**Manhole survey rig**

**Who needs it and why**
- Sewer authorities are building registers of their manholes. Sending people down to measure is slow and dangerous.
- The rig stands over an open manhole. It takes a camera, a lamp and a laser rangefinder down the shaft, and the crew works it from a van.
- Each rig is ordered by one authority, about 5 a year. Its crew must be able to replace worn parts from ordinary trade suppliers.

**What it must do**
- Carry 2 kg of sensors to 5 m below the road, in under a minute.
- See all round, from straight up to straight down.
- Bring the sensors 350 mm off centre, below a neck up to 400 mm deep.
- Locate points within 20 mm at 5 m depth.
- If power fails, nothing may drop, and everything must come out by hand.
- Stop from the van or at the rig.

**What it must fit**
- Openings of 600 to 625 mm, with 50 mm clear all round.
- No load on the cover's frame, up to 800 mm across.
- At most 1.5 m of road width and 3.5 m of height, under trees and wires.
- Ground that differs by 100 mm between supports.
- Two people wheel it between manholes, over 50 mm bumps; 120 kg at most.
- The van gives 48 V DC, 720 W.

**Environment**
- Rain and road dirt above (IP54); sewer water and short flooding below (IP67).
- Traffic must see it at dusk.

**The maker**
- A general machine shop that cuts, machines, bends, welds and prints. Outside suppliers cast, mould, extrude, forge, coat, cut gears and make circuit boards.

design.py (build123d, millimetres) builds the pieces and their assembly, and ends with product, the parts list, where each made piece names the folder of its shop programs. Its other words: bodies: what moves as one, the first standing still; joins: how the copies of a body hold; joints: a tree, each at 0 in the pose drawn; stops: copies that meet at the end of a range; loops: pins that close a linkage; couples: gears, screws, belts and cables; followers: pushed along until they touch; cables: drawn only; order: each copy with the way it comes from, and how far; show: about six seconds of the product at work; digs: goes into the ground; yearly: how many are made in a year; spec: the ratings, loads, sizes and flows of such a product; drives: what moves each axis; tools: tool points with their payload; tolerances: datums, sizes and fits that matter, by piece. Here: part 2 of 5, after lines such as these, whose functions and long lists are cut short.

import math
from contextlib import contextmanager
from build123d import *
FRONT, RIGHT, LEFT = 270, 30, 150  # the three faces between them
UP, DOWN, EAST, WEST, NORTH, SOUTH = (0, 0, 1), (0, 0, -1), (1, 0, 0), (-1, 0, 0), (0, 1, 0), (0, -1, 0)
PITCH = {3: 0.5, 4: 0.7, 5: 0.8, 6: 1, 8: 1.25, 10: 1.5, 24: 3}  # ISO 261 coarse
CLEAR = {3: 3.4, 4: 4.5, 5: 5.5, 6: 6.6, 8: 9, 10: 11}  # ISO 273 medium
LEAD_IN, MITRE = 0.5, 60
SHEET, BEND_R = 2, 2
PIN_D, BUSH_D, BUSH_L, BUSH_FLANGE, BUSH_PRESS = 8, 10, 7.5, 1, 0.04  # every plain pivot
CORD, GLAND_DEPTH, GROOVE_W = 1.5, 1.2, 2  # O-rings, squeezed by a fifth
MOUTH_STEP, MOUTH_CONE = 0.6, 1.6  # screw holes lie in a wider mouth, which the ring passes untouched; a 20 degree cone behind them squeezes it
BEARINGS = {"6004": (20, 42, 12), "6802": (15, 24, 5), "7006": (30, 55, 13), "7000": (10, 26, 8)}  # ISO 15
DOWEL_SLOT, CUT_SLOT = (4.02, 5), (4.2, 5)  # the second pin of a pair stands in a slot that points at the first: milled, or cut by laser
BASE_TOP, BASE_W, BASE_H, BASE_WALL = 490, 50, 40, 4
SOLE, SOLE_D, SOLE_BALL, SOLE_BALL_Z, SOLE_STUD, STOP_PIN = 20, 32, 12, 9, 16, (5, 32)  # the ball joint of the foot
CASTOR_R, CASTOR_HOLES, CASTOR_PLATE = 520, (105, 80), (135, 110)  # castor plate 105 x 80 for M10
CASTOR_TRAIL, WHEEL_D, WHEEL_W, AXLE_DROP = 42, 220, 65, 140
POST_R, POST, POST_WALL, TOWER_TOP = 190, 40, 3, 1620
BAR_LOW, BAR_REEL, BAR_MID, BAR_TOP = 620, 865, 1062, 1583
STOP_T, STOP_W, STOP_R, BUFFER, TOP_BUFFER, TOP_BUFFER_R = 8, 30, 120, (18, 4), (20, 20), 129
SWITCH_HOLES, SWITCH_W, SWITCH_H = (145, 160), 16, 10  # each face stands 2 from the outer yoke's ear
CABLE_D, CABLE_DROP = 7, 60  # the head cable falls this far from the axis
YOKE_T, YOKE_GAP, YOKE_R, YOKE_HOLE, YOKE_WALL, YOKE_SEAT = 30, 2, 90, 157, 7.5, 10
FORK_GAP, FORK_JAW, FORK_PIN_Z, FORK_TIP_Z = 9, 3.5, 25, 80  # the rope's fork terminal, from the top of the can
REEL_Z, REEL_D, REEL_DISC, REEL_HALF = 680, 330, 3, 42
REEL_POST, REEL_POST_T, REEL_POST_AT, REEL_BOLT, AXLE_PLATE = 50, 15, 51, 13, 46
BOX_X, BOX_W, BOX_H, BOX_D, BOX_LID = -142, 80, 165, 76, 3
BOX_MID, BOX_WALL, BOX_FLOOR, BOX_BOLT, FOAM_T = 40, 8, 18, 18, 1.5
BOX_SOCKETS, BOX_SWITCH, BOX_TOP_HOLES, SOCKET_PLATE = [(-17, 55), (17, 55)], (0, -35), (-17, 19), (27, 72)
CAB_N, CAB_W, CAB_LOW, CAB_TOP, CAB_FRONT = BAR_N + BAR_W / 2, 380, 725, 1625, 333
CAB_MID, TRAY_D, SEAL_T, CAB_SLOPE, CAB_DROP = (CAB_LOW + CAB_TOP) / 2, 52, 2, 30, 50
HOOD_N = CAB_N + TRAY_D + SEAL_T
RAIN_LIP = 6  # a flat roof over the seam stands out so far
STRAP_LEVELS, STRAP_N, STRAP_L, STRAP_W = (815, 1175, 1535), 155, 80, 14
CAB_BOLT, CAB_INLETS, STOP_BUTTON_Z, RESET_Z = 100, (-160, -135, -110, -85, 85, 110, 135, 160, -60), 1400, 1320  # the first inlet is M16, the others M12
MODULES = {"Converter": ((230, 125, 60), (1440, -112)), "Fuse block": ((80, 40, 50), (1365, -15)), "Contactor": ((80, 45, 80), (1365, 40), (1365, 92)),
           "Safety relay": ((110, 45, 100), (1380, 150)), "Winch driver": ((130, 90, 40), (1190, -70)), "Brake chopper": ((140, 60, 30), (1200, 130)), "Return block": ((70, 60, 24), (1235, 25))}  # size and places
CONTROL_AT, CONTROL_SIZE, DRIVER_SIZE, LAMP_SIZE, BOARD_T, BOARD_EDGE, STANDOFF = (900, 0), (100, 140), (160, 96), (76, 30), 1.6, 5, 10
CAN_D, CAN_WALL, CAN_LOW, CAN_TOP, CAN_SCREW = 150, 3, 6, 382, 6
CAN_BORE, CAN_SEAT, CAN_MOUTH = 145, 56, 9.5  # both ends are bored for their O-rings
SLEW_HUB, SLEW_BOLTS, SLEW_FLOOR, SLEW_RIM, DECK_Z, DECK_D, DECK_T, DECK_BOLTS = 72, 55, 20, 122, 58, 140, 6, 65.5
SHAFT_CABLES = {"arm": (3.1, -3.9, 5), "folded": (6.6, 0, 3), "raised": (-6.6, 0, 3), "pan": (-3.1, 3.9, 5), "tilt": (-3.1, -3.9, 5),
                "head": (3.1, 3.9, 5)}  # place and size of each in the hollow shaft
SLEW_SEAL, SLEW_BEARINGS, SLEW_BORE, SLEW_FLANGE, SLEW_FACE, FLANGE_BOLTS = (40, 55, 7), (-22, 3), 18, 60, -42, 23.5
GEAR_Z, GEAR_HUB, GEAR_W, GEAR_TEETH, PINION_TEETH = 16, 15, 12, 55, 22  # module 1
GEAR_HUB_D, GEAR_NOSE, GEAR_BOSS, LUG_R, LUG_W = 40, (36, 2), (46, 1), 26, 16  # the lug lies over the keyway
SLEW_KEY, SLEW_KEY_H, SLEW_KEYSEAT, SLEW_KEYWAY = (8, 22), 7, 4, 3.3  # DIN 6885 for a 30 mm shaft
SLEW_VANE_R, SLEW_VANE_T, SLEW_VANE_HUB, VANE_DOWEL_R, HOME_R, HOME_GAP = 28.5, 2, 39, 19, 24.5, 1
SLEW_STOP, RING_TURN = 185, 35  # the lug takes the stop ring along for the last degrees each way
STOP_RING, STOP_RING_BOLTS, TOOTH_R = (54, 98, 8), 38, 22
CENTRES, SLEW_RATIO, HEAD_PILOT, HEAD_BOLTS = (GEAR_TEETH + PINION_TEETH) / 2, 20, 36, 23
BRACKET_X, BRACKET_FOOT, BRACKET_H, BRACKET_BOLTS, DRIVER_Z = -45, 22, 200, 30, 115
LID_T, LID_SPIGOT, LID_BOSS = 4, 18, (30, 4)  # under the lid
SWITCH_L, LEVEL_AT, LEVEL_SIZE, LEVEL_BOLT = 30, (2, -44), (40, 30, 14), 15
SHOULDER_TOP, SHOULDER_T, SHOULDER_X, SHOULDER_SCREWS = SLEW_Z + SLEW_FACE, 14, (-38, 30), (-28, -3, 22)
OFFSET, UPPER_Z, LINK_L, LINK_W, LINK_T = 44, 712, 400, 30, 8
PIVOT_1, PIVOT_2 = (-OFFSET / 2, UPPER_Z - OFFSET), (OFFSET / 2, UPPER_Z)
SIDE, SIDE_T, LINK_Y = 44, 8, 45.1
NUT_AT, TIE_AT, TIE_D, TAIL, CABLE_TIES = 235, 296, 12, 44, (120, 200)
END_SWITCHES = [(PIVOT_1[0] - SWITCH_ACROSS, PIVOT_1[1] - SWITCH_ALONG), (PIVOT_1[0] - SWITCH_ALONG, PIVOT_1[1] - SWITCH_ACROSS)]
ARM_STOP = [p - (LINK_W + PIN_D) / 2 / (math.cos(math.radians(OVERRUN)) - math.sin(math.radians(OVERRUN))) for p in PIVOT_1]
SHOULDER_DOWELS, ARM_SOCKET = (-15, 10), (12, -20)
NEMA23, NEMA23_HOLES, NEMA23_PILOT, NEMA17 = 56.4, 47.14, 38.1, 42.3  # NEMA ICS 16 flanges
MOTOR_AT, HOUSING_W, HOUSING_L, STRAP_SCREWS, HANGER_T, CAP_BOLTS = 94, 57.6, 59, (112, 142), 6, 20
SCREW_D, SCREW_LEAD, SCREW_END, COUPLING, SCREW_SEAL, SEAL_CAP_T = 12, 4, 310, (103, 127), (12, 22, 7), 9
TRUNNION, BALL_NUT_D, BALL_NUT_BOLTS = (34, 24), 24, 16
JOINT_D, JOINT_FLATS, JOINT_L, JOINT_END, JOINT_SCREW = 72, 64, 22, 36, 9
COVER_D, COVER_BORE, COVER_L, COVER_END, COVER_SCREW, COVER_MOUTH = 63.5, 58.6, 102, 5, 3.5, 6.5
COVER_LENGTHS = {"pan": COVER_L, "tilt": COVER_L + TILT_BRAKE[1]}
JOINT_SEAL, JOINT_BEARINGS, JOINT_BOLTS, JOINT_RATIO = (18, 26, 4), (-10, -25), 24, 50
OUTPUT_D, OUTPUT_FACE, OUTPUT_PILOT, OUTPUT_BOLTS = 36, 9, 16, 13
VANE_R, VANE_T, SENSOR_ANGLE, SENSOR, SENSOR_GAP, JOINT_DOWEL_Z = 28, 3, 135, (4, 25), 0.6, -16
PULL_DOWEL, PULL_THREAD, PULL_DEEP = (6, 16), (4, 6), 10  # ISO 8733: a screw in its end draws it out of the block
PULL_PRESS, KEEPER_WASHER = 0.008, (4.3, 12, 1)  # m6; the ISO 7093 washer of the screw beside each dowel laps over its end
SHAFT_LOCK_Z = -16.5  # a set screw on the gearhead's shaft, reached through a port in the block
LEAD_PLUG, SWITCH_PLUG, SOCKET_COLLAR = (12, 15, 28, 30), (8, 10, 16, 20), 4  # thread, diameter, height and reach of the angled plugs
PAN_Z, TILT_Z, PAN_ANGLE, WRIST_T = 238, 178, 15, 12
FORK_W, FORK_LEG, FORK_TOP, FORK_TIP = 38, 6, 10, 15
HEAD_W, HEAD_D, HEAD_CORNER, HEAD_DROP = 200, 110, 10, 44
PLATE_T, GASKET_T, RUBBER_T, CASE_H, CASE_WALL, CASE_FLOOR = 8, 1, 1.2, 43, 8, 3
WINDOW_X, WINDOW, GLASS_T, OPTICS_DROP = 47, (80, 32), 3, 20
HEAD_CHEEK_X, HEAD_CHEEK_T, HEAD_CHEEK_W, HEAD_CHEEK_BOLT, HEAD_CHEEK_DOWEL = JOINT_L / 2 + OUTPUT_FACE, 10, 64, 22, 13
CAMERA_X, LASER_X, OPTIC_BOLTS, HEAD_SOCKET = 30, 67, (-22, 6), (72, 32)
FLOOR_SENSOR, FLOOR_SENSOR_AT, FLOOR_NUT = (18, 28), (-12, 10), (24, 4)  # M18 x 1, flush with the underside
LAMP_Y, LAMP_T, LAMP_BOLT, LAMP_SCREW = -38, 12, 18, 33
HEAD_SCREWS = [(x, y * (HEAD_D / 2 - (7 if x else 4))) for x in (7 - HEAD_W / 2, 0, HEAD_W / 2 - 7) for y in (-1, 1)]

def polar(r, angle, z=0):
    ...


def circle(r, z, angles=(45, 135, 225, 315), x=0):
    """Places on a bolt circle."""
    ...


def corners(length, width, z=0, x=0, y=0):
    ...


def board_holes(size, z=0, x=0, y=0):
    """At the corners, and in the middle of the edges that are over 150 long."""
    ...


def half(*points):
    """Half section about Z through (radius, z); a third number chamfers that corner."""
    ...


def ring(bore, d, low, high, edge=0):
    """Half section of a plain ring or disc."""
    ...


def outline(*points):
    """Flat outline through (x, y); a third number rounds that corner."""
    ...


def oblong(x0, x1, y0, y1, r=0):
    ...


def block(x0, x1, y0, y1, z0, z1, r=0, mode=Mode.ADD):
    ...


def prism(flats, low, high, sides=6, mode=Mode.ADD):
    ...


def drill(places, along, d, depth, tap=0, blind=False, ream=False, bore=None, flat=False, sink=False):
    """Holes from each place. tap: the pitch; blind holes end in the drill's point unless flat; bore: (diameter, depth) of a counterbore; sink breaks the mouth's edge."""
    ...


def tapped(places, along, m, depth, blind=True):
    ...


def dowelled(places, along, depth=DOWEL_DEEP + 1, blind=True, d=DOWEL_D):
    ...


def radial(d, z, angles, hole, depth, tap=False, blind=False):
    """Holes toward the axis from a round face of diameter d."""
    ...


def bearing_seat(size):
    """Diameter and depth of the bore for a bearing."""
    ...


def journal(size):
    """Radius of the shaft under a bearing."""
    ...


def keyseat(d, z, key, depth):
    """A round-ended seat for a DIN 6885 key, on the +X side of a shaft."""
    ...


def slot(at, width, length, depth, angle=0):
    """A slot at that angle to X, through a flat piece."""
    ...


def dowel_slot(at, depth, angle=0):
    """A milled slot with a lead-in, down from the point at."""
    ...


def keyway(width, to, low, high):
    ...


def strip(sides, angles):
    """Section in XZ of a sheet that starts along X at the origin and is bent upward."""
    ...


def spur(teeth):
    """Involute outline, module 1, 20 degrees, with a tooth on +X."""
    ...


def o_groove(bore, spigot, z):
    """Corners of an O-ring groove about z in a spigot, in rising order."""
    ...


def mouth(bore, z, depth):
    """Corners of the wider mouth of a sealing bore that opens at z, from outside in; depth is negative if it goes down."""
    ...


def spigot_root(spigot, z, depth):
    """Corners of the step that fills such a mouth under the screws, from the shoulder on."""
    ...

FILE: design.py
def make_reel_post():
    top = REEL_Z - BASE_TOP + REEL_POST / 2
    with BuildPart() as post:
        extrude(outline((-REEL_POST / 2, 0), (REEL_POST / 2, 0), (REEL_POST / 2, top, 5), (-REEL_POST / 2, top, 5)), REEL_POST_T, UP)
        drill([(0, REEL_Z - BASE_TOP, REEL_POST_T)], DOWN, 20.05, REEL_POST_T, ream=True)
        tapped([(0, top, REEL_POST_T / 2)], SOUTH, 6, REEL_POST / 2 - 8, blind=False)
        tapped([(s * REEL_BOLT, 0, REEL_POST_T / 2) for s in (-1, 1)], NORTH, 6, 17)
    return post.part


# ================================================================ connection box and cabinet
BOX_SCREWS = corners(BOX_W - 11, BOX_H - 11, BOX_D) + [(s * (BOX_W - BOX_WALL) / 2, 0, BOX_D) for s in (-1, 1)]
CAB_H = CAB_TOP - CAB_LOW
TRAY_BOLTS = [(z - CAB_MID, s * CAB_BOLT, SHEET) for z in (BAR_MID, BAR_TOP) for s in (-1, 1)]
TRAY_STANDOFFS = board_holes(CONTROL_SIZE, SHEET, CONTROL_AT[0] - CAB_MID, CONTROL_AT[1])
SLOPE_RUN = CAB_DROP / math.tan(math.radians(CAB_SLOPE))
HOOD_SIDES = (CAB_FRONT - HOOD_N, CAB_H - CAB_DROP, math.hypot(SLOPE_RUN, CAB_DROP), CAB_FRONT - HOOD_N - SLOPE_RUN)
HOOD_ANGLES = (90, 90 - CAB_SLOPE, CAB_SLOPE)


def module_screws(size):
    return [(s * (size[0] / 2 - 15), 0, 0) for s in (-1, 1)]


def box_outline(high):
    block(-BOX_W / 2, BOX_W / 2, -BOX_H / 2, BOX_H / 2, 0, high, r=4)


def box_pocket(low, high):
    block(BOX_WALL - BOX_W / 2, BOX_W / 2 - BOX_WALL, BOX_FLOOR - BOX_H / 2, BOX_H / 2 - BOX_WALL, low, high, r=13, mode=Mode.SUBTRACT)


def make_connection_box():
    with BuildPart() as case:
        box_outline(BOX_D)
        box_pocket(4, BOX_D)
        tapped(BOX_SCREWS, DOWN, 4, 9)
        tapped([(s * BOX_BOLT, -BOX_H / 2, BOX_MID) for s in (-1, 1)], NORTH, 6, 10.5)
        for x, m in zip(BOX_TOP_HOLES, (20, 16)):  # M20 x 1.5 socket, M16 x 1.5 gland
            drill([(x, BOX_H / 2, BOX_MID)], SOUTH, m, BOX_WALL + 4, tap=1.5)
    return case.part


def make_box_gasket():
    with BuildPart() as gasket:  # closed-cell foam, squeezed by a third
        box_outline(FOAM_T)
        box_pocket(0, FOAM_T)
        drill([(x, y, 0) for x, y, _ in BOX_SCREWS], UP, 4.2, FOAM_T)
    return gasket.part


def make_box_lid():
    with BuildPart() as lid:
        box_outline(BOX_LID)
        drill([(x, y, BOX_LID) for x, y, _ in BOX_SCREWS], DOWN, CLEAR[4], BOX_LID)
        drill([(x, y, BOX_LID) for x, y in BOX_SOCKETS], DOWN, 16.2, BOX_LID)
        drill([(*BOX_SWITCH, BOX_LID)], DOWN, 22.3, BOX_LID)  # IEC 60947-5-1 panel hole
    return lid.part


def make_socket_plate():
    with BuildPart() as plate:
        block(1 - BOX_W / 2, BOX_W / 2 - 1, *SOCKET_PLATE, 0, SHEET, r=2)
        drill([(x, y, SHEET) for x, y in BOX_SOCKETS], DOWN, 16.2, SHEET)
    return plate.part


def make_cabinet_tray():
    bend = BEND_R + SHEET
    with BuildPart() as tray:  # X is upright
        for across, along, turn in ((CAB_W, CAB_H, 90), (CAB_H, CAB_W, 0)):
            for side in (0, 180):
                extrude(Rot(0, 0, turn + side) * strip((across / 2, TRAY_D), (90,)), along / 2 - bend, both=True)
        drill(TRAY_BOLTS, DOWN, CLEAR[5], SHEET)
        drill(TRAY_STANDOFFS, DOWN, 4.2, SHEET)
        for size, *spots in MODULES.values():
            drill([(z - CAB_MID + x, y, SHEET) for z, y in spots for x, _, _ in module_screws(size)], DOWN, CLEAR[4], SHEET)
        for s in (-1, 1):
            drill([(z - CAB_MID, s * CAB_W / 2, STRAP_N - CAB_N) for z in STRAP_LEVELS], (0, -s, 0), 5.4, SHEET)
        for inlets, d in ((CAB_INLETS[:1], 16.2), (CAB_INLETS[1:], 12.2)):
            drill([(-CAB_H / 2, y, TRAY_D / 2 + 2) for y in inlets], EAST, d, SHEET)
    return tray.part


def make_tray_corner():
    with BuildPart() as bar:  # welded into the notch between two sides
        block(-SHEET, SHEET, -SHEET, SHEET, 0, TRAY_D)
    return bar.part


def make_hood():
    with BuildPart() as hood:
        extrude(strip(HOOD_SIDES, HOOD_ANGLES), CAB_W / 2 - SHEET, both=True)
        drill([(HOOD_SIDES[0], 0, z - CAB_LOW) for z in (STOP_BUTTON_Z, RESET_Z)], WEST, 22.3, SHEET)  # IEC 60947-5-1 panel holes
    return hood.part


def make_hood_side():
    deep, r = HOOD_SIDES[0], BEND_R + SHEET
    with BuildPart() as side:
        extrude(outline((0, 0), (deep, 0, r), (deep, CAB_H - CAB_DROP, r), (deep - SLOPE_RUN, CAB_H, r), (0, CAB_H)), SHEET, UP)
    return side.part


def make_rain_roof():
    with BuildPart() as roof:
        block(CAB_N + SHEET, CAB_FRONT - SLOPE_RUN + RAIN_LIP, -CAB_W / 2 - RAIN_LIP, CAB_W / 2 + RAIN_LIP, 0, SHEET, r=5)
    return roof.part


def make_hood_strap():
    with BuildPart() as strap:
        block(-8, STRAP_L - 8, -STRAP_W / 2, STRAP_W / 2, 0, BOX_LID, r=5)
        drill([(0, 0, BOX_LID)], DOWN, CLEAR[4], BOX_LID)
    return strap.part


def bare_board(size, holes):
    with BuildPart() as board:
        block(-size[0] / 2, size[0] / 2, -size[1] / 2, size[1] / 2, 0, BOARD_T)
        drill(holes, UP, 3.2, BOARD_T)
    return board.part


def make_control_board():
    return bare_board(CONTROL_SIZE, board_holes(CONTROL_SIZE))


def make_driver_board():
    return bare_board(DRIVER_SIZE, board_holes(DRIVER_SIZE))


def make_lamp_board():
    return bare_board(LAMP_SIZE, [(s * LAMP_SCREW, 0, 0) for s in (-1, 1)])


# ================================================================ slew unit
CAN_SPIGOT, CAN_SCREWS = CAN_BORE - 0.2, range(0, 360, 60)  # clear of the rails
BASE_SEAL_Z, LID_SEAL_Z = CAN_LOW + 15, -LID_SPIGOT + 4
DECK_SCREWS, DECK_HOLE, HOME_AT = (60, 120, 240, 300), SLEW_BORE + 2, (0, HOME_R)
RING_SCREWS, VANE_DOWELS = (60, 180, 300), (135, 225)
BRACKET_SIDES, BRACKET_SCREW_X = (BRACKET_FOOT, BRACKET_H), BRACKET_X + BRACKET_FOOT - 9


def make_slew_housing():
    seat, width = bearing_seat("7006")
    hub, low, high = SLEW_HUB / 2 - 0.03, SLEW_BEARINGS[0] + width, SLEW_BEARINGS[1]
    with BuildPart() as housing:
        revolve(half((seat / 2, -YOKE_T, 1), (hub, -YOKE_T, 1), (hub, 0), (CAN_D / 2, 0, LEAD_IN), (CAN_D / 2, CAN_LOW), *spigot_root(CAN_SPIGOT, CAN_LOW, CAN_MOUTH),
                     *o_groove(CAN_BORE, CAN_SPIGOT, BASE_SEAL_Z), (CAN_SPIGOT / 2, DECK_Z + 2, 0.8), (DECK_D / 2, DECK_Z + 2, 0.3), (DECK_D / 2, DECK_Z), (SLEW_RIM / 2, DECK_Z),
                     (SLEW_RIM / 2, SLEW_FLOOR), (seat / 2, SLEW_FLOOR, LEAD_IN), (seat / 2, high), (seat / 2 - 3.5, high), (seat / 2 - 3.5, low), (seat / 2, low)), Axis.Z)
        tapped(circle(SLEW_BOLTS, 0), UP, 6, 11.5)
        dowelled(circle(SLEW_BOLTS, 0, [FRONT]), UP)
        tapped(circle(STOP_RING_BOLTS, SLEW_FLOOR, RING_SCREWS), DOWN, 6, 13)
        tapped(circle(DECK_BOLTS, DECK_Z, DECK_SCREWS), DOWN, 4, 8)
        radial(CAN_SPIGOT + 2 * MOUTH_STEP, CAN_LOW + CAN_SCREW, CAN_SCREWS, 4, 9.2, tap=True, blind=True)
    return housing.part


GEAR_L = GEAR_HUB + GEAR_W + GEAR_BOSS[1]
NUT_Z, SLEW_M, SLEW_THREAD = GEAR_Z + GEAR_L + SLEW_VANE_T, 25, 9
SLEW_KEY_Z = GEAR_Z + 2 + SLEW_KEY[1] / 2


def make_slew_shaft():
    seat, land, top = journal("7006"), SLEW_SEAL[0] / 2, NUT_Z + SLEW_THREAD
    with BuildPart() as shaft:  # M25 x 1.5 at the top
        revolve(half((SLEW_BORE / 2, SLEW_FACE - 3, 1), (14, SLEW_FACE - 3, LEAD_IN), (14, SLEW_FACE), (SLEW_FLANGE / 2, SLEW_FACE, LEAD_IN), (SLEW_FLANGE / 2, SLEW_FACE + 10, LEAD_IN),
                     (land, SLEW_FACE + 10), (land, SLEW_BEARINGS[0], 0.8), (seat, SLEW_BEARINGS[0]), (seat, NUT_Z - 2.5, LEAD_IN), (SLEW_M / 2 - 1.1, NUT_Z - 2.5), (SLEW_M / 2 - 1.1, NUT_Z + 0.5),
                     (SLEW_M / 2, NUT_Z + 0.5), (SLEW_M / 2, top, 1), (SLEW_BORE / 2, top, 1)), Axis.Z)
        keyseat(2 * seat, SLEW_KEY_Z, SLEW_KEY, SLEW_KEYSEAT)
        tapped(circle(FLANGE_BOLTS, SLEW_FACE), UP, 5, 10, blind=False)
        dowelled([(FLANGE_BOLTS, 0, SLEW_FACE)], UP, 10, blind=False)
    return shaft.part


def make_slew_spacer():
    bore, _, width = BEARINGS["7006"]
    with BuildPart() as spacer:  # faced to the length of the housing's land: the paired bearings get their own preload, however hard the nut clamps the gear
        revolve(ring(bore + 0.1, GEAR_NOSE[0], SLEW_BEARINGS[0] + width, SLEW_BEARINGS[1], 0.3), Axis.Z)
    return spacer.part


def make_slew_gear():
    bore, nose = BEARINGS["7006"][0] / 2 + 0.015, GEAR_NOSE[0] / 2
    with BuildPart() as gear:
        with BuildSketch() as hub:
            add(oblong(0, LUG_R + 1, -LUG_W / 2, LUG_W / 2))
            Circle(LUG_R, mode=Mode.INTERSECT)
            Circle(GEAR_HUB_D / 2)
            fillet(hub.vertices().filter_by(lambda v: abs(math.hypot(v.X, v.Y) - GEAR_HUB_D / 2) < 0.01 and v.X > 0), 3.2)
        extrude(amount=GEAR_HUB)
        revolve(half((nose, 0), (LUG_R + 1, 0), (LUG_R + 1, GEAR_NOSE[1]), (nose + GEAR_NOSE[1] / 2, GEAR_NOSE[1])), Axis.Z, mode=Mode.SUBTRACT)
        extrude(Pos(0, 0, GEAR_HUB) * spur(GEAR_TEETH), GEAR_W, UP)
        revolve(ring(0, GEAR_BOSS[0], GEAR_HUB + GEAR_W, GEAR_L), Axis.Z)
        drill([(0, 0, 0)], UP, 2 * bore, GEAR_L, ream=True)
        keyway(SLEW_KEY[0], bore + SLEW_KEYWAY, 0, GEAR_L)
        dowelled(circle(VANE_DOWEL_R, GEAR_L, VANE_DOWELS), DOWN)
    return gear.part


def half_disc(r, hub, bore, plane=Plane.XY):
    """A vane on the +X side. It covers its sensor for half a turn: its edge is home, and covered or free tells the way there."""
    with BuildSketch(plane, mode=Mode.PRIVATE) as vane:
        Circle(r)
        add(oblong(-r, 0, -r, r), mode=Mode.SUBTRACT)
        Circle(hub / 2)
        fillet(vane.vertices().filter_by(lambda v: abs(abs(v.Y) - hub / 2) < 0.01), 3.5)
        Circle(bore / 2, mode=Mode.SUBTRACT)
    return vane.sketch


def make_slew_vane():
    with BuildPart() as vane:  # clamped under the nut
        extrude(half_disc(SLEW_VANE_R, SLEW_VANE_HUB, SLEW_M + 0.5, Plane.XY.rotated((0, 0, 180))), SLEW_VANE_T)
        dowelled(circle(VANE_DOWEL_R, 0, VANE_DOWELS[:1]), UP, SLEW_VANE_T, blind=False)
        slot(polar(VANE_DOWEL_R, VANE_DOWELS[1]), *CUT_SLOT, SLEW_VANE_T, angle=90)
    return vane.part


def make_stop_ring():
    """It turns on three shoulder screws as far as its slots go, and so stops the slew just past half a turn each way"""
    bore, d, thick = STOP_RING
    flank = lambda r, side: polar(r, side * (SLEW_STOP - RING_TURN + math.degrees(math.asin(LUG_W / 2 / r))))[:2]
    with BuildPart() as stop:
        with BuildSketch():
            Circle(d / 2)
            Circle(bore / 2, mode=Mode.SUBTRACT)
            add(outline(flank(TOOTH_R, 1), flank(bore / 2 + 3, 1), flank(bore / 2 + 3, -1), flank(TOOTH_R, -1)))
            for angle in RING_SCREWS:
                SlotArc(Edge.make_circle(STOP_RING_BOLTS, start_angle=angle - RING_TURN, end_angle=angle + RING_TURN), PIN_D + 0.3, mode=Mode.SUBTRACT)
        extrude(amount=thick)
    return stop.part


def make_slew_pinion():
    with BuildPart() as pinion:
        extrude(spur(PINION_TEETH), GEAR_W + 1, UP)
        revolve(ring(0, 18, GEAR_W + 1, GEAR_W + 10), Axis.Z)
        drill([(0, 0, GEAR_W + 10)], DOWN, 10, GEAR_W + 10, ream=True)
        keyway(3, 6.4, 0, GEAR_W + 10)
        radial(18, GEAR_W + 5.5, [180], 4, 5, tap=True)
    return pinion.part


def make_motor_deck():
    with BuildPart() as deck:
        revolve(ring(0, DECK_D - 0.1, 0, DECK_T), Axis.Z)
        drill([(0, 0, DECK_T)], DOWN, DECK_HOLE, DECK_T, ream=True)
        drill([(CENTRES, 0, DECK_T)], DOWN, HEAD_PILOT, DECK_T, ream=True)
        drill(circle(HEAD_BOLTS, DECK_T, x=CENTRES) + circle(DECK_BOLTS, DECK_T, DECK_SCREWS), DOWN, CLEAR[4], DECK_T)
        tapped([spot for s in (-1, 1) for spot in ((BRACKET_SCREW_X, s * BRACKET_BOLTS, DECK_T), (LEVEL_AT[0] + s * LEVEL_BOLT, LEVEL_AT[1], DECK_T))], DOWN, 4, DECK_T, blind=False)
        drill([(*HOME_AT, DECK_T)], DOWN, 8, DECK_T, tap=1)  # M8 x 1
    return deck.part


def make_deck_bush():
    bore, seat = SLEW_BORE / 2 - 0.25, DECK_HOLE / 2 + 0.04
    with BuildPart() as bush:  # the cables twist in it; its flange is shut in between deck and shaft
        revolve(half((bore, -2), (seat + 2, -2), (seat + 2, 0), (seat, 0), (seat, DECK_T, 0.3), (bore, DECK_T, LEAD_IN)), Axis.Z)
    return bush.part


def make_board_bracket():
    with BuildPart() as bracket:
        extrude(strip(BRACKET_SIDES, (90,)), DRIVER_SIZE[1] / 2 + 1, both=True)
        drill([(BRACKET_X + BRACKET_FOOT - BRACKET_SCREW_X, s * BRACKET_BOLTS, SHEET) for s in (-1, 1)], DOWN, CLEAR[4], SHEET)
        drill([(BRACKET_FOOT, y, DRIVER_Z + x) for x, y, _ in board_holes(DRIVER_SIZE)], WEST, 4.2, SHEET)
    return bracket.part


def make_can():
    seat, raw = CAN_BORE / 2, CAN_D / 2 - CAN_WALL
    with BuildPart() as can:
        revolve(half((CAN_D / 2, CAN_LOW), (CAN_D / 2, CAN_TOP), *mouth(CAN_BORE, CAN_TOP, -CAN_MOUTH), (seat, CAN_TOP - CAN_SEAT), (raw, CAN_TOP - CAN_SEAT),
                     (raw, CAN_LOW + CAN_SEAT), (seat, CAN_LOW + CAN_SEAT), *mouth(CAN_BORE, CAN_LOW, CAN_MOUTH)[::-1]), Axis.Z)
        for z in (CAN_LOW + CAN_SCREW, CAN_TOP - CAN_SCREW):
            radial(CAN_D, z, CAN_SCREWS, CLEAR[4], 5)
    return can.part


def make_can_lid():
    under = -LID_SPIGOT - LID_BOSS[1]
    with BuildPart() as lid:
        revolve(half((0, under), (LID_BOSS[0] / 2, under, 1), (LID_BOSS[0] / 2, -LID_SPIGOT), (CAN_SPIGOT / 2, -LID_SPIGOT, 1), *o_groove(CAN_BORE, CAN_SPIGOT, LID_SEAL_Z),
                     *spigot_root(CAN_SPIGOT, 0, -CAN_MOUTH)[::-1], (CAN_D / 2, 0), (CAN_D / 2, LID_T, 2), (0, LID_T)), Axis.Z)
        tapped([(0, 0, LID_T)], DOWN, 8, 15.5)
        drill([polar(CABLE_DROP, RIGHT, LID_T)], DOWN, 12, LID_T + LID_SPIGOT, tap=1.5)  # M12 x 1.5 gland
        radial(CAN_SPIGOT + 2 * MOUTH_STEP, -CAN_SCREW, CAN_SCREWS, 4, 9.2, tap=True, blind=True)
    return lid.part


# ================================================================ arm
WRIST_1, WRIST_2 = (PIVOT_1[0], PIVOT_1[1] - LINK_L), (PIVOT_2[0], PIVOT_2[1] - LINK_L)
SHOULDER_HALF = SIDE - SIDE_T
KEY_HOLES = [(NEMA23 / 2, 0, MOTOR_AT - s) for s in (COUPLING[0] + 5, COUPLING[1] - 5)]


def make_shoulder_plate():
    with BuildPart() as plate:
        block(*SHOULDER_X, -SHOULDER_HALF, SHOULDER_HALF, -SHOULDER_T, 0, r=2)
        revolve(half((0, 0), (14.03, 0), (14.03, -4), (11, -4), (11, -SHOULDER_T), (0, -SHOULDER_T)), Axis.Z, mode=Mode.SUBTRACT)
        drill(circle(FLANGE_BOLTS, -SHOULDER_T), UP, CLEAR[5], SHOULDER_T, bore=(9.5, 3))
        dowelled([(FLANGE_BOLTS, 0, 0)], DOWN, SHOULDER_T, blind=False)
        for s in (-1, 1):
            tapped([(x, s * SHOULDER_HALF, -SHOULDER_T / 2) for x in SHOULDER_SCREWS], (0, -s, 0), 5, 10)
            dowelled([(x, s * SHOULDER_HALF, -SHOULDER_T / 2) for x in SHOULDER_DOWELS], (0, -s, 0))
    return plate.part


def make_shoulder_cheek():
    with BuildPart() as cheek:
        extrude(outline((SHOULDER_X[0], SHOULDER_TOP, 3), (-76, 668, 10), (-76, 640, 10), (-46, 614, 10), (-22, 614, 10), (38, 700, 14), (38, SHOULDER_TOP, 8)), SIDE_T, UP)
        drill([(x, z, SIDE_T) for x, z in (PIVOT_1, PIVOT_2, ARM_STOP)], DOWN, PIN_D, SIDE_T, ream=True)
        dowelled([(SHOULDER_DOWELS[1], SHOULDER_TOP - SHOULDER_T / 2, SIDE_T)], DOWN, SIDE_T, blind=False)
        dowel_slot((SHOULDER_DOWELS[0], SHOULDER_TOP - SHOULDER_T / 2, SIDE_T), SIDE_T)
        drill([(x, SHOULDER_TOP - SHOULDER_T / 2, SIDE_T) for x in SHOULDER_SCREWS], DOWN, CLEAR[5], SIDE_T)
        drill([(x, z, SIDE_T) for x, z in END_SWITCHES], DOWN, 8, SIDE_T, tap=1)  # M8 x 1
    return cheek.part


def link_bar(tail, pivots):
    with BuildPart() as bar:
        with BuildSketch():
            SlotCenterPoint((0, (tail - LINK_L) / 2), (0, tail), LINK_W)
        extrude(amount=LINK_T)
        drill([(0, -s, LINK_T) for s in pivots], DOWN, BUSH_D, LINK_T, ream=True)
        drill([(0, -TIE_AT, LINK_T)], DOWN, CLEAR[6], LINK_T)
    return bar.part


def make_drive_bar():
    return link_bar(TAIL, (0, NUT_AT, LINK_L))  # the tail meets the upper end switch and the stop


def make_guide_bar():
    return link_bar(0, (0, LINK_L))


def make_link_tie():
    with BuildPart() as tie:
        revolve(ring(0, TIE_D, -LINK_Y, LINK_Y), Axis.Z)
        for s in (-1, 1):
            tapped([(0, 0, s * LINK_Y)], (0, 0, -s), 6, 14)
    return tie.part


def make_screw_housing():
    seat, width = bearing_seat("7000")
    with BuildPart() as housing:
        block(-NEMA23 / 2, NEMA23 / 2, -HOUSING_W / 2, HOUSING_W / 2, -HOUSING_L, 0, r=4)
        revolve(half((0, 0), (NEMA23_PILOT / 2 + 0.05, 0), (NEMA23_PILOT / 2 + 0.05, -39), (11, -39), (11, 2 * width - HOUSING_L), (0, 2 * width - HOUSING_L)), Axis.Z, mode=Mode.SUBTRACT)
        drill([(0, 0, -HOUSING_L)], UP, seat, 2 * width, ream=True, blind=True, flat=True)
        tapped(corners(NEMA23_HOLES, NEMA23_HOLES), DOWN, 5, 11)
        tapped(circle(CAP_BOLTS, -HOUSING_L), UP, 4, 9)
        for s in (-1, 1):
            tapped([(0, s * HOUSING_W / 2, MOTOR_AT - STRAP_SCREWS[0])], (0, -s, 0), 5, 11, blind=False)
            tapped([(0, s * HOUSING_W / 2, MOTOR_AT - STRAP_SCREWS[1])], (0, -s, 0), 5, 9.5)
        drill(KEY_HOLES, WEST, 8, 11, tap=1)  # M8 x 1 plugs shut the key holes to the coupling
    return housing.part


def make_bearing_cap():
    _, seat, width = SCREW_SEAL
    with BuildPart() as cap:  # its lip seal runs on the screw's plain land
        revolve(half((seat / 2, 0, LEAD_IN), (26, 0, LEAD_IN), (26, SEAL_CAP_T, LEAD_IN), (10, SEAL_CAP_T), (10, width), (seat / 2, width)), Axis.Z)
        drill(circle(CAP_BOLTS, SEAL_CAP_T), DOWN, CLEAR[4], SEAL_CAP_T)
    return cap.part


def make_hanger():
    with BuildPart() as strap:
        with BuildSketch():
            SlotCenterPoint((0, -STRAP_SCREWS[1] / 2), (0, 0), 22)
        extrude(amount=HANGER_T)
        drill([(0, 0, HANGER_T)], DOWN, BUSH_D, HANGER_T, ream=True)
        drill([(0, -s, HANGER_T) for s in STRAP_SCREWS], DOWN, CLEAR[5], HANGER_T)
    return strap.part


def make_trunnion():
    with BuildPart() as nut_block:
        block(-TRUNNION[0] / 2, TRUNNION[0] / 2, -SIDE, SIDE, -TRUNNION[1] / 2, TRUNNION[1] / 2, r=4)
        drill([(0, 0, -TRUNNION[1] / 2)], UP, BALL_NUT_D, TRUNNION[1], ream=True)
        tapped(circle(BALL_NUT_BOLTS, -TRUNNION[1] / 2), UP, 4, 12)
        for s in (-1, 1):
            tapped([(0, s * SIDE, 0)], (0, -s, 0), 6, 13)
    return nut_block.part

def make_wrist_plate():
    with BuildPart() as plate:
        extrude(outline((-22, PAN_Z, 5), (22, PAN_Z, 5), (36, WRIST_2[1] - 20, 20), (36, WRIST_2[1] + 14, 12), (14, WRIST_2[1] + 14, 12), (-36, WRIST_1[1] + 8, 12), (-36, WRIST_1[1] - 12, 12)), WRIST_T, UP)
        tapped([(x, z, WRIST_T) for x, z in (WRIST_1, WRIST_2)], DOWN, 6, WRIST_T, blind=False)
        drill([(s * JOINT_SCREW, PAN_Z - JOINT_SCREW_Z, WRIST_T) for s in (-1, 1)], DOWN, CLEAR[4], WRIST_T)
        dowelled([(s * JOINT_SCREW, PAN_Z - JOINT_DOWEL_Z, WRIST_T) for s in (-1, 1)], DOWN, WRIST_T, blind=False, d=PULL_DOWEL[0])
    return plate.part


# ================================================================ pan and tilt
COVER_SPIGOT, JOINT_SEAL_Z, COVER_SCREWS, OUTPUT_SCREWS = COVER_BORE - 0.1, 4 - JOINT_END, (30, 150, 210, 330), (60, 180, 300)
JOINT_SCREW_Z, MOTOR_SCREWS = -8, (0, 90, 180, 270)
FORK_H = PAN_Z - OUTPUT_FACE - TILT_Z


def make_joint_block():
    seat, width = bearing_seat("6802")
    front, rear = JOINT_BEARINGS[0], JOINT_BEARINGS[1] + width
    with BuildPart() as housing:
        revolve(half((seat / 2, -JOINT_END, LEAD_IN), (COVER_SPIGOT / 2, -JOINT_END, 1), *o_groove(COVER_BORE, COVER_SPIGOT, JOINT_SEAL_Z), *spigot_root(COVER_SPIGOT, -JOINT_L, -COVER_MOUTH)[::-1], (JOINT_D / 2, -JOINT_L, 1),
                     (JOINT_D / 2, 0, 1), (JOINT_SEAL[1] / 2, 0, LEAD_IN), (JOINT_SEAL[1] / 2, -JOINT_SEAL[2]), (seat / 2, -JOINT_SEAL[2], 0.3), (seat / 2, front), (10.5, front), (10.5, rear), (seat / 2, rear)), Axis.Z)
        block(-JOINT_D, JOINT_D, -JOINT_FLATS / 2, JOINT_FLATS / 2, -JOINT_END, 0, mode=Mode.INTERSECT)
        tapped(circle(JOINT_BOLTS, -JOINT_END, MOTOR_SCREWS), UP, 3, 7)
        radial(COVER_SPIGOT + 2 * MOUTH_STEP, -JOINT_L - COVER_SCREW, COVER_SCREWS, 3, 7, tap=True, blind=True)
        for s in (-1, 1):
            tapped([(x, s * JOINT_FLATS / 2, JOINT_SCREW_Z) for x in (-JOINT_SCREW, JOINT_SCREW)], (0, -s, 0), 4, 9.5)
            dowelled([(x, s * JOINT_FLATS / 2, JOINT_DOWEL_Z) for x in (-JOINT_SCREW, JOINT_SCREW)], (0, -s, 0), PULL_DEEP + 1, d=PULL_DOWEL[0])
        radial(JOINT_FLATS, SHAFT_LOCK_Z, [90], 4 - PITCH[4], JOINT_FLATS / 2 - 9)
        radial(JOINT_FLATS, SHAFT_LOCK_Z, [90], 4, 9, tap=True, blind=True)
        drill([polar(JOINT_BOLTS, SENSOR_ANGLE)], DOWN, SENSOR[0] + 0.05, JOINT_END)  # the home sensor and its lead
    return housing.part


def make_joint_shaft():
    seat, width = 2 * journal("6802"), BEARINGS["6802"][2]
    groove, shoulder = JOINT_BEARINGS[1], JOINT_BEARINGS[0] + width
    with BuildPart() as shaft:
        revolve(half((4, -30, LEAD_IN), (seat / 2, -30, LEAD_IN), (seat / 2, groove - 1.1), (7.15, groove - 1.1), (7.15, groove), (seat / 2, groove), (seat / 2, shoulder), (JOINT_SEAL[0] / 2, shoulder, LEAD_IN),
                     (JOINT_SEAL[0] / 2, 1), (OUTPUT_D / 2, 1), (OUTPUT_D / 2, OUTPUT_FACE, LEAD_IN), (OUTPUT_PILOT / 2 - 0.02, OUTPUT_FACE), (OUTPUT_PILOT / 2 - 0.02, OUTPUT_FACE + 2, LEAD_IN),
                     (4, OUTPUT_FACE + 2)), Axis.Z)
        extrude(half_disc(VANE_R, OUTPUT_D, OUTPUT_PILOT, Plane.XY.offset(1).rotated((0, 0, SENSOR_ANGLE - 90))), VANE_T)
        keyway(2, 5, -30, OUTPUT_FACE + 2)
        radial(seat, SHAFT_LOCK_Z, [90], 4, 4.5, tap=True)
        dowelled([(OUTPUT_BOLTS, 0, OUTPUT_FACE)], DOWN, OUTPUT_FACE - 1, blind=False)
        tapped(circle(OUTPUT_BOLTS, OUTPUT_FACE, OUTPUT_SCREWS), DOWN, 4, OUTPUT_FACE - 1, blind=False)
    return shaft.part


def make_pilot_gasket():
    with BuildPart() as disc:  # shuts the shaft's bore; squeezed to 1 on the floor of the pilot
        revolve(ring(0, OUTPUT_PILOT - 0.6, 0, RUBBER_T), Axis.Z)
    return disc.part


def joint_cover(length):
    with BuildPart() as cover:
        revolve(half((0, -length), (COVER_D / 2, -length, 2), (COVER_D / 2, 0), *mouth(COVER_BORE, 0, -COVER_MOUTH), (COVER_BORE / 2, COVER_END - length), (0, COVER_END - length)), Axis.Z)
        radial(COVER_D, -COVER_SCREW, COVER_SCREWS, CLEAR[3], 4)
        drill([(0, 0, -length)], UP, 16, COVER_END, tap=1.5)  # M16 x 1.5 socket
    return cover.part


def make_joint_cover():
    return joint_cover(COVER_LENGTHS["pan"])


def make_tilt_cover():
    return joint_cover(COVER_LENGTHS["tilt"])


def make_tilt_fork():
    inner, outer = JOINT_FLATS / 2, JOINT_FLATS / 2 + FORK_LEG
    with BuildPart() as fork:  # Z is the tilt axis, +X points up to the pan axis
        extrude(outline((-FORK_TIP, -outer, 2), (FORK_H, -outer, 10), (FORK_H, outer, 10), (-FORK_TIP, outer, 2), (-FORK_TIP, inner), (FORK_H - FORK_TOP, inner, 9), (FORK_H - FORK_TOP, -inner, 9), (-FORK_TIP, -inner)),
                FORK_W / 2, both=True)
        drill([(FORK_H, 0, 0)], WEST, OUTPUT_PILOT, 3, ream=True, blind=True, flat=True)
        drill([(FORK_H, y, x) for x, y, _ in circle(OUTPUT_BOLTS, 0, OUTPUT_SCREWS)], WEST, CLEAR[4], FORK_TOP)
        dowelled([(FORK_H, 0, OUTPUT_BOLTS)], WEST, FORK_TOP, blind=False)
        for s in (-1, 1):
            dowelled([(x, s * outer, JOINT_L / 2 + JOINT_DOWEL_Z) for x in (-JOINT_SCREW, JOINT_SCREW)], (0, -s, 0), FORK_LEG, blind=False, d=PULL_DOWEL[0])
            drill([(x, s * outer, JOINT_L / 2 + JOINT_SCREW_Z) for x in (-JOINT_SCREW, JOINT_SCREW)], (0, -s, 0), CLEAR[4], FORK_LEG)
    return fork.part


# ================================================================ head: the origin lies in the top of the sensor plate
CASE_TOP = -PLATE_T - GASKET_T
OPTICS_Z, CHEEK_SINK, PLATE_DOWEL_DEEP = -PLATE_T - OPTICS_DROP, 5.2, 5
CHEEK_SCREWS = [(HEAD_CHEEK_X + HEAD_CHEEK_T / 2, s * HEAD_CHEEK_BOLT) for s in (-1, 1)]
CHEEK_DOWELS = [(HEAD_CHEEK_X + HEAD_CHEEK_T / 2, s * HEAD_CHEEK_DOWEL) for s in (-1, 1)]
OPTIC_SCREWS = [(x, y) for x in (CAMERA_X + 8, LASER_X) for y in OPTIC_BOLTS]
LAMP_SCREWS = [(-WINDOW_X + s * LAMP_BOLT, LAMP_Y + LAMP_T / 2) for s in (-1, 1)]


def make_head_cheek():
    with BuildPart() as cheek:  # Z is the tilt axis, +X points up
        extrude(outline((-HEAD_DROP, -HEAD_CHEEK_W / 2), (-HEAD_DROP + 8, -HEAD_CHEEK_W / 2, 10), (21, -19, 17), (21, 19, 17), (-HEAD_DROP + 8, HEAD_CHEEK_W / 2, 10), (-HEAD_DROP, HEAD_CHEEK_W / 2)), HEAD_CHEEK_T, UP)
        drill([(0, 0, 0)], UP, OUTPUT_PILOT, 3, ream=True, blind=True, flat=True)
        drill(circle(OUTPUT_BOLTS, 0, OUTPUT_SCREWS), UP, CLEAR[4], HEAD_CHEEK_T)
        tapped([(-HEAD_DROP, y, HEAD_CHEEK_T / 2) for _, y in CHEEK_SCREWS], EAST, 4, 10.5)
        dowelled([(OUTPUT_BOLTS, 0, 0)], UP, HEAD_CHEEK_T, blind=False)
        dowelled([(-HEAD_DROP, y, HEAD_CHEEK_T / 2) for _, y in CHEEK_DOWELS], EAST)
    return cheek.part


def head_outline(low, high, inset=0, mode=Mode.ADD):
    block(inset - HEAD_W / 2, HEAD_W / 2 - inset, inset - HEAD_D / 2, HEAD_D / 2 - inset, low, high, r=HEAD_CORNER - inset / 8, mode=mode)


def make_sensor_plate():
    with BuildPart() as plate:
        head_outline(-PLATE_T, 0)
        drill([(x, y, 0) for x, y in HEAD_SCREWS + LAMP_SCREWS], DOWN, CLEAR[4], PLATE_T)
        drill([(x, y, 0) for x, y in OPTIC_SCREWS], DOWN, CLEAR[3], PLATE_T)
        drill([(x, y, -PLATE_T) for x, y in CHEEK_SCREWS], UP, CLEAR[4], PLATE_T, bore=(8, CHEEK_SINK))
        dowelled([(*CHEEK_DOWELS[0], 0)], DOWN, PLATE_DOWEL_DEEP)
        dowel_slot((*CHEEK_DOWELS[1], 0), PLATE_DOWEL_DEEP, angle=90)
        drill([(*HEAD_SOCKET, 0)], DOWN, 16, PLATE_T, tap=1.5)  # M16 x 1.5 socket
    return plate.part


def make_head_gasket():
    with BuildPart() as gasket:  # squeezed to 1
        head_outline(0, RUBBER_T)
        head_outline(0, RUBBER_T, CASE_WALL, Mode.SUBTRACT)
        drill([(x, y, 0) for x, y in HEAD_SCREWS], UP, 4.2, RUBBER_T)
    return gasket.part


def make_sensor_case():
    with BuildPart() as case:
        head_outline(CASE_TOP - CASE_H, CASE_TOP)
        head_outline(CASE_TOP - CASE_H + CASE_FLOOR, CASE_TOP, CASE_WALL, Mode.SUBTRACT)
        for grow, depth in ((0.2, GLASS_T), (-4, CASE_WALL + 2)):
            with BuildSketch(Plane.XZ.offset(HEAD_D / 2)):
                with Locations((-WINDOW_X, OPTICS_Z - 1), (WINDOW_X, OPTICS_Z - 1)):
                    RectangleRounded(WINDOW[0] + 2 * grow, WINDOW[1] + 2 * grow, 5)
            extrude(amount=-depth, mode=Mode.SUBTRACT)
        tapped([(x, y, CASE_TOP) for x, y in HEAD_SCREWS], DOWN, 4, 9)
        drill([(*FLOOR_SENSOR_AT, CASE_TOP - CASE_H)], UP, FLOOR_SENSOR[0], CASE_FLOOR, tap=1)
    return case.part


def make_lamp_block():
    with BuildPart() as sink:  # leads the lamp's heat to the plate
        block(-LAMP_SIZE[0] / 2, LAMP_SIZE[0] / 2, -LAMP_SIZE[1] / 2, OPTICS_DROP + 1, 0, LAMP_T, r=2)
        tapped([(s * LAMP_SCREW, 0, LAMP_T) for s in (-1, 1)], DOWN, 3, LAMP_T, blind=False)
        tapped([(s * LAMP_BOLT, OPTICS_DROP + 1, LAMP_T / 2) for s in (-1, 1)], SOUTH, 4, 10)
    return sink.part


# ================================================================ bought: standard parts
def turned(*points):
    with BuildPart() as part:
        revolve(half(*points), Axis.Z)
    return part.part


def collar(bore, d, low, high, edge=0):
    with BuildPart() as part:
        revolve(ring(bore, d, low, high, edge), Axis.Z)
    return part.part


def make_screw(norm, m, length):
    """ISO 4762 socket cap, ISO 7380 button head, ISO 4017 hexagon head or ISO 4026 set screw."""
    shank, key = [(0, -length), (m / 2, -length, 0.1 * m), (m / 2, 0)], {3: 2.5, 4: 3, 5: 4, 6: 5, 8: 6, 10: 8}[m]
    with BuildPart() as screw:
        if norm == "ISO4762":
            revolve(half(*shank, (0.75 * m + 0.5, 0), (0.75 * m + 0.5, m, 0.08 * m), (0, m)), Axis.Z)
            prism(key, 0.45 * m, m, mode=Mode.SUBTRACT)
        elif norm == "ISO7380":
            revolve(half(*shank, (0.95 * m, 0), (0.95 * m, 0.08 * m), (0.86 * m, 0.22 * m), (0.66 * m, 0.42 * m), (0.4 * m, 0.55 * m), (0, 0.55 * m)), Axis.Z)
            prism(0.62 * m, 0.2 * m, m, mode=Mode.SUBTRACT)
        else:
            revolve(half(*shank, (0, 0)), Axis.Z)
            prism(1.6 * m, 0, 0.64 * m) if norm == "ISO4017" else prism(m / 2, -0.39 * m, 0, mode=Mode.SUBTRACT)
    return screw.part


def make_lock_nut(m):
    flats, body, high = {3: (5.5, 2.4, 4), 5: (8, 4.7, 6.2), 10: (16, 8.4, 11.4)}[m]
    with BuildPart() as nut:
        prism(flats, 0, body)
        revolve(ring(0, 0.9 * flats, body, high), Axis.Z)
        drill([(0, 0, 0)], UP, m, high)
    return nut.part


def make_washer(bore, d, thick):
    return collar(bore, d, 0, thick)


def make_ring(size, outer):
    bore, d, width = BEARINGS[size]
    split = bore + 0.32 * (d - bore)
    return collar(split + 0.6, d, 0, width, 0.3) if outer else collar(bore, split, 0, width, 0.3)


def make_seal(bore, d, width):
    """As sold: tight in its seat, and with its lip pressing on the shaft."""
    lip = bore / 2 - 0.2
    return turned((lip, 0.35 * width), (bore / 2 + 1.5, 0), (d / 2 + 0.1, 0, 0.3), (d / 2 + 0.1, width, 0.3), (bore / 2 + 1.5, width), (lip, 0.65 * width))


def make_o_ring(bore):
    with BuildPart() as seal:
        Torus((bore + CORD) / 2, CORD / 2)
    return seal.part


def make_circlip(groove, d, thick, gap):
    with BuildPart() as clip:
        revolve(ring(groove, d, 0, thick), Axis.Z)
        block(0, d, -gap / 2, gap / 2, 0, thick, mode=Mode.SUBTRACT)
    return clip.part


def make_key(width, length, height):
    with BuildPart() as key:  # it stands on x = 0
        with BuildSketch(Plane.YZ):
            SlotOverall(length, width, rotation=90)
        extrude(amount=height)
    return key.part


def make_pull_dowel():
    (d, length), (m, deep) = PULL_DOWEL, PULL_THREAD
    r = (d + PULL_PRESS) / 2
    return turned((0, 0), (r, 0, 0.8), (r, length, 0.3), (m / 2, length), (m / 2, length - deep), (0, length - deep))


def make_pin(grip):
    r, groove = PIN_D / 2 - 0.01, -grip - 0.75
    return turned((0, -grip - 3), (r, -grip - 3, LEAD_IN), (r, groove), (3, groove), (3, -grip), (r, -grip), (r, 0), (7, 0), (7, 3, 1), (0, 3))


def make_bush():
    bore, seat = PIN_D / 2 + 0.025, (BUSH_D + BUSH_PRESS) / 2
    return turned((bore, BUSH_FLANGE - BUSH_L), (seat, BUSH_FLANGE - BUSH_L, 0.3), (seat, 0), (7.5, 0), (7.5, BUSH_FLANGE), (bore, BUSH_FLANGE, 0.3))


def make_shoulder_screw():
    with BuildPart() as screw:  # ISO 7379
        revolve(half((0, -11), (3, -11, LEAD_IN), (3, 0), (PIN_D / 2 - 0.01, 0), (PIN_D / 2 - 0.01, 10), (6.5, 10), (6.5, 15.5, LEAD_IN), (0, 15.5)), Axis.Z)
        prism(4, 12.2, 15.5, mode=Mode.SUBTRACT)
    return screw.part


def make_gland(m):
    flats, high = m + 3, 13 + 0.75 * m
    with BuildPart() as gland:
        revolve(half((m / 2 - 2.2, -8), (m / 2, -8), (m / 2, 5.5), (0.55 * flats, 5.5), (0.55 * flats, high, 2.5), (m / 2 - 2.2, high)), Axis.Z)
        prism(flats, 0, 3.5)
        drill([(0, 0, 0)], UP, m - 4.4, 4)
    return gland.part


def make_thin_nut(m, flats, high):
    with BuildPart() as nut:
        prism(flats, 0, high)
        drill([(0, 0, 0)], UP, m, high)
    return nut.part


def make_grommet():
    return turned((4, -POST_WALL - 2), (7, -POST_WALL - 2, 0.8), (7, -POST_WALL), (6, -POST_WALL), (6, 0), (8, 0), (8, 2, 0.8), (4, 2))


def make_cable_seal():
    with BuildPart() as seal:
        revolve(ring(0, SLEW_BORE + 1.2, 0, 12, 1), Axis.Z)
        for x, y, d in SHAFT_CABLES.values():
            drill([(x, y, 0)], UP, d, 12)
    return seal.part


def make_clinch_nut():
    return turned((2, -0.9), (2.7, -0.9), (2.7, 0), (3.95, 0), (3.95, 2), (2, 2))


def make_eye_bolt():
    with BuildPart() as bolt:  # DIN 580
        revolve(half((0, -13), (4, -13, LEAD_IN), (4, 0), (10, 0), (8, 6), (0, 6)), Axis.Z)
        with Locations((0, 0, 19)):
            Torus(14, 4, rotation=(90, 0, 0))
    return bolt.part


def make_rope_fork():
    low, cheek = FORK_PIN_Z - 8, FORK_GAP / 2 + FORK_JAW
    with BuildPart() as fork:
        extrude(Plane.XZ * oblong(-8, 8, low, low + 29, 7), cheek, both=True)
        block(-9, 9, -FORK_GAP / 2, FORK_GAP / 2, low, low + 20.2, mode=Mode.SUBTRACT)
        revolve(half((0, low + 27), (3.75, low + 27), (3.75, FORK_TIP_Z, 1), (0, FORK_TIP_Z)), Axis.Z)
        drill([(0, cheek, FORK_PIN_Z)], SOUTH, PIN_D + 0.2, 2 * cheek)
    return fork.part


def make_rope_eye():
    with BuildPart() as eye:
        revolve(ring(0, 8.6, 0, 2.5), Axis.Z)
        block(0, 8, -3, 3, 0, 2.5)
        with Locations(Location((16, 0, 3.2), (0, 90, 0))):
            Cylinder(3.2, 18)
        drill([(0, 0, 0)], UP, 5.3, 2.5)
    return eye.part


def make_cable_tie():
    """Round a drive bar and the cables on its edge."""
    inner = oblong(-LINK_W / 2 - 10, LINK_W / 2, -LINK_T / 2, LINK_T / 2)
    with BuildPart() as tie:
        block(-LINK_W / 2 - 11, LINK_W / 2 + 1, -LINK_T / 2 - 1, LINK_T / 2 + 1, -1.8, 1.8, r=1)
        block(-3, 3, LINK_T / 2, LINK_T / 2 + 5, -3, 3)
        extrude(inner, 3, both=True, mode=Mode.SUBTRACT)
    return tie.part


def make_wing_screw():
    with BuildPart() as screw:
        revolve(half((0, -20), (4, -20, 1), (4, 0), (7.5, 0), (5.5, 10), (0, 10)), Axis.Z)
        extrude(Plane.XZ * outline((-6, 1), (6, 1), (19, 10, 4), (16, 20, 4), (4, 9), (-4, 9), (-16, 20, 4), (-19, 10, 4)), 2, both=True)
    return screw.part


def make_shaft_nut(m, d, high, nose):
    with BuildPart() as nut:
        revolve(half((m / 2, 0), (nose / 2, 0), (nose / 2, 1), (d / 2, 1), (d / 2, high, LEAD_IN), (m / 2, high)), Axis.Z)
        with Locations((0, 0, high / 2)), PolarLocations(d / 2, 4):
            Box(3, 4, high, mode=Mode.SUBTRACT)  # for the hook spanner
    return nut.part


# ================================================================ bought: castors, instruments and electrics
def make_castor_plate():
    with BuildPart() as plate:
        block(-CASTOR_PLATE[0] / 2, CASTOR_PLATE[0] / 2, -CASTOR_PLATE[1] / 2, CASTOR_PLATE[1] / 2, -4, 0, r=12)
        revolve(half((0, -4), (44, -4), (44, -12, 3), (12, -12), (12, -20.3), (18, -20.3), (18, -24), (0, -24)), Axis.Z)
        drill(corners(*CASTOR_HOLES), DOWN, CLEAR[10], 4)
    return plate.part


def make_castor_fork():
    inner = WHEEL_W / 2 + 5
    cheek = outline((-38, -14), (44, -14), (CASTOR_TRAIL + 17, -AXLE_DROP - 16, 14), (CASTOR_TRAIL - 14, -AXLE_DROP - 16, 14))
    with BuildPart() as fork:
        revolve(ring(24.2, 92, -20.2, -12.1, 1), Axis.Z)
        for y in (inner + 4, -inner):
            extrude(Plane.XZ.offset(-y) * cheek, 4, SOUTH)
        with Locations(Location((CASTOR_TRAIL, 0, -AXLE_DROP), (90, 0, 0))):
            Cylinder(10, 2 * inner)
            Cylinder(6, 2 * inner + 40)
            Cylinder(10, 2 * inner + 26)
    return fork.part


def make_castor_rim():
    hub, lip = WHEEL_W / 2 + 4.8, WHEEL_W / 2 - 8
    return turned((10.05, -hub), (20, -hub), (20, -6), (48, -6), (52, -lip), (58, -lip), (58, lip), (52, lip), (48, 6), (20, 6), (20, hub), (10.05, hub))


def make_castor_tyre():
    lip = WHEEL_W / 2 - 8
    with BuildPart() as tyre:
        with BuildSketch(Plane.XZ):
            add(outline((58, -lip), (70, -WHEEL_W / 2, 15), (WHEEL_D / 2, -WHEEL_W / 2, 28), (WHEEL_D / 2, WHEEL_W / 2, 28), (70, WHEEL_W / 2, 15), (58, lip)))
        revolve(axis=Axis.Z)
    return tyre.part


def make_ferrule():
    lip = SOLE_BALL_Z + 3.5
    with BuildPart() as pad:
        revolve(half((0, 0), (SOLE_D / 2, 0, 1), (SOLE_D / 2, 6), (9, lip), (0, lip)), Axis.Z)
        with Locations((0, 0, SOLE_BALL_Z)):
            Sphere(SOLE_BALL / 2 + 0.03, mode=Mode.SUBTRACT)
    return pad.part


def make_ball_stud():
    with BuildPart() as stud:
        revolve(half((0, SOLE_BALL_Z), (4, SOLE_BALL_Z), (4, SOLE + SOLE_STUD, 0.8), (0, SOLE + SOLE_STUD)), Axis.Z)
        prism(13, SOLE - 4, SOLE)
        with Locations((0, 0, SOLE_BALL_Z)):
            Sphere(SOLE_BALL / 2)
    return stud.part


def make_top_buffer():
    return turned((0, -TOP_BUFFER[1]), (TOP_BUFFER[0] / 2, -TOP_BUFFER[1], 1), (TOP_BUFFER[0] / 2, 0), (3, 0), (3, 10, LEAD_IN), (0, 10))


def make_instrument(d):
    """A round case on an M8 stud, with a sunken dial."""
    return turned((0, -10), (4, -10), (4, 0), (d / 2, 0), (d / 2, 16, 1.5), (d / 2 - 4, 16), (d / 2 - 4, 14), (0, 14))


def make_beacon_base():
    return turned((0, 16), (20, 16), (20, 10), (24, 10, 1), (24, 0), (8, 0), (8, -12), (4, -12), (4, 6), (0, 6))


def make_beacon_lens():
    with BuildPart() as lens:
        extrude(Plane.XY.offset(10) * Face(Wire.make_circle(26)), 50)
        fillet(lens.edges().sort_by(Axis.Z)[-1], 17)
        drill([(0, 0, 10)], UP, 40, 6.5, flat=True)  # screwed onto its base
    return lens.part


def make_blanking_plug():
    return turned((0, -8), (8, -8), (8, 0), (10, 0), (10, 3, 1), (0, 3))


def make_screw_plug():
    with BuildPart() as plug:  # DIN 908
        revolve(half((0, -8), (4, -8, LEAD_IN), (4, 0), (6, 0), (6, 3, LEAD_IN), (0, 3)), Axis.Z)
        prism(4, -0.5, 3, mode=Mode.SUBTRACT)
    return plug.part


def make_lead_socket():
    return turned((0, -COVER_END), (8, -COVER_END), (8, 0), (10, 0), (10, SOCKET_COLLAR, 1), (6, SOCKET_COLLAR), (6, SOCKET_COLLAR + 8), (0, SOCKET_COLLAR + 8))


def make_angled_plug(m, d, high, reach):
    """Its nut stands on z = 0, and its lead leaves along X."""
    with BuildPart() as plug:
        revolve(ring(0, d, 0, high, 1), Axis.Z)
        with Locations(Location((reach / 2, 0, high - d / 2), (0, 90, 0))):
            Cylinder(d / 2 - 1.5, reach)
        drill([(0, 0, 0)], UP, m, m / 2 + 2.5, flat=True)
    return plug.part


def make_inclinometer():
    with BuildPart() as sensor:
        block(-LEVEL_SIZE[0] / 2, LEVEL_SIZE[0] / 2, -LEVEL_SIZE[1] / 2, LEVEL_SIZE[1] / 2, 0, LEVEL_SIZE[2], r=2)
        drill([(s * LEVEL_BOLT, 0, 0) for s in (-1, 1)], UP, 4.2, LEVEL_SIZE[2])
    return sensor.part


def make_top_switch():
    with BuildPart() as switch:
        block(SWITCH_HOLES[0] - 10, SWITCH_HOLES[1] + 5, -SWITCH_W / 2, SWITCH_W / 2, -SWITCH_H, 0, r=1)
        drill([(r, 0, 0) for r in SWITCH_HOLES], DOWN, 3.2, SWITCH_H)
    return switch.part


def make_panel_device(head_d, rise):
    """The front of a 22 mm panel device: threaded barrel, collar and head."""
    return turned((0, -13), (11, -13), (11, 0), (15, 0), (15, 9, 1), (10, 9), (10, rise - 17), (head_d / 2, rise - 15), (head_d / 2, rise, 5), (0, rise))


def make_reset_button():
    return turned((0, -13), (11, -13), (11, 0), (15, 0), (15, 12, 1), (11.5, 12), (11.5, 10), (0, 10))


def make_main_switch():
    with BuildPart() as switch:
        revolve(half((0, -13), (11, -13), (11, 0), (20, 0), (20, 5, 1), (15, 5), (15, 10, 1), (0, 10)), Axis.Z)
        block(-4, 4, -15, 15, 9, 24, r=3)
    return switch.part


def make_contact_block():
    with BuildPart() as contacts:
        revolve(ring(0, 29, -12, 0), Axis.Z)
        block(-16, 16, -20, 20, -45, -12, r=2)
        drill([(0, 0, 0)], DOWN, 22, 13)
    return contacts.part


def make_socket():
    return turned((0, -15), (8, -15), (8, 0), (10, 0), (10, 5, 1), (6, 5), (6, -4), (0, -4))


def make_umbilical_socket():
    return turned((6, -7), (10, -7), (10, 0), (13.5, 0), (13.5, 4), (11.5, 4), (11.5, 16), (6, 16))


def make_umbilical_plug():
    return turned((11.5, 4), (14, 4, 1), (14, 24, 1), (11, 24), (11, 46), (7, 58), (5.2, 58), (5.2, 16), (11.5, 16))


def make_module(size):
    with BuildPart() as module:
        block(-size[0] / 2, size[0] / 2, -size[1] / 2, size[1] / 2, 0, size[2], r=2)
        block(-size[0] / 2, 14 - size[0] / 2, -size[1], size[1], size[2] / 2, size[2], mode=Mode.SUBTRACT)  # the step with its terminals
        drill(module_screws(size), UP, 4, 8)
    return module.part


def make_hood_seal():
    with BuildPart() as seal:
        for inset, low, high, r in ((0, 0, SEAL_T + 0.5, 1), (SHEET, -8, 8, 8)):  # the hood squeezes its bead by a fifth
            inside = oblong(inset - CAB_H / 2, CAB_H / 2 - inset, inset - CAB_W / 2, CAB_W / 2 - inset, r) - oblong(5 - CAB_H / 2, CAB_H / 2 - 5, 5 - CAB_W / 2, CAB_W / 2 - 5, 6)
            extrude(Pos(0, 0, low) * inside, high - low, UP)
    return seal.part
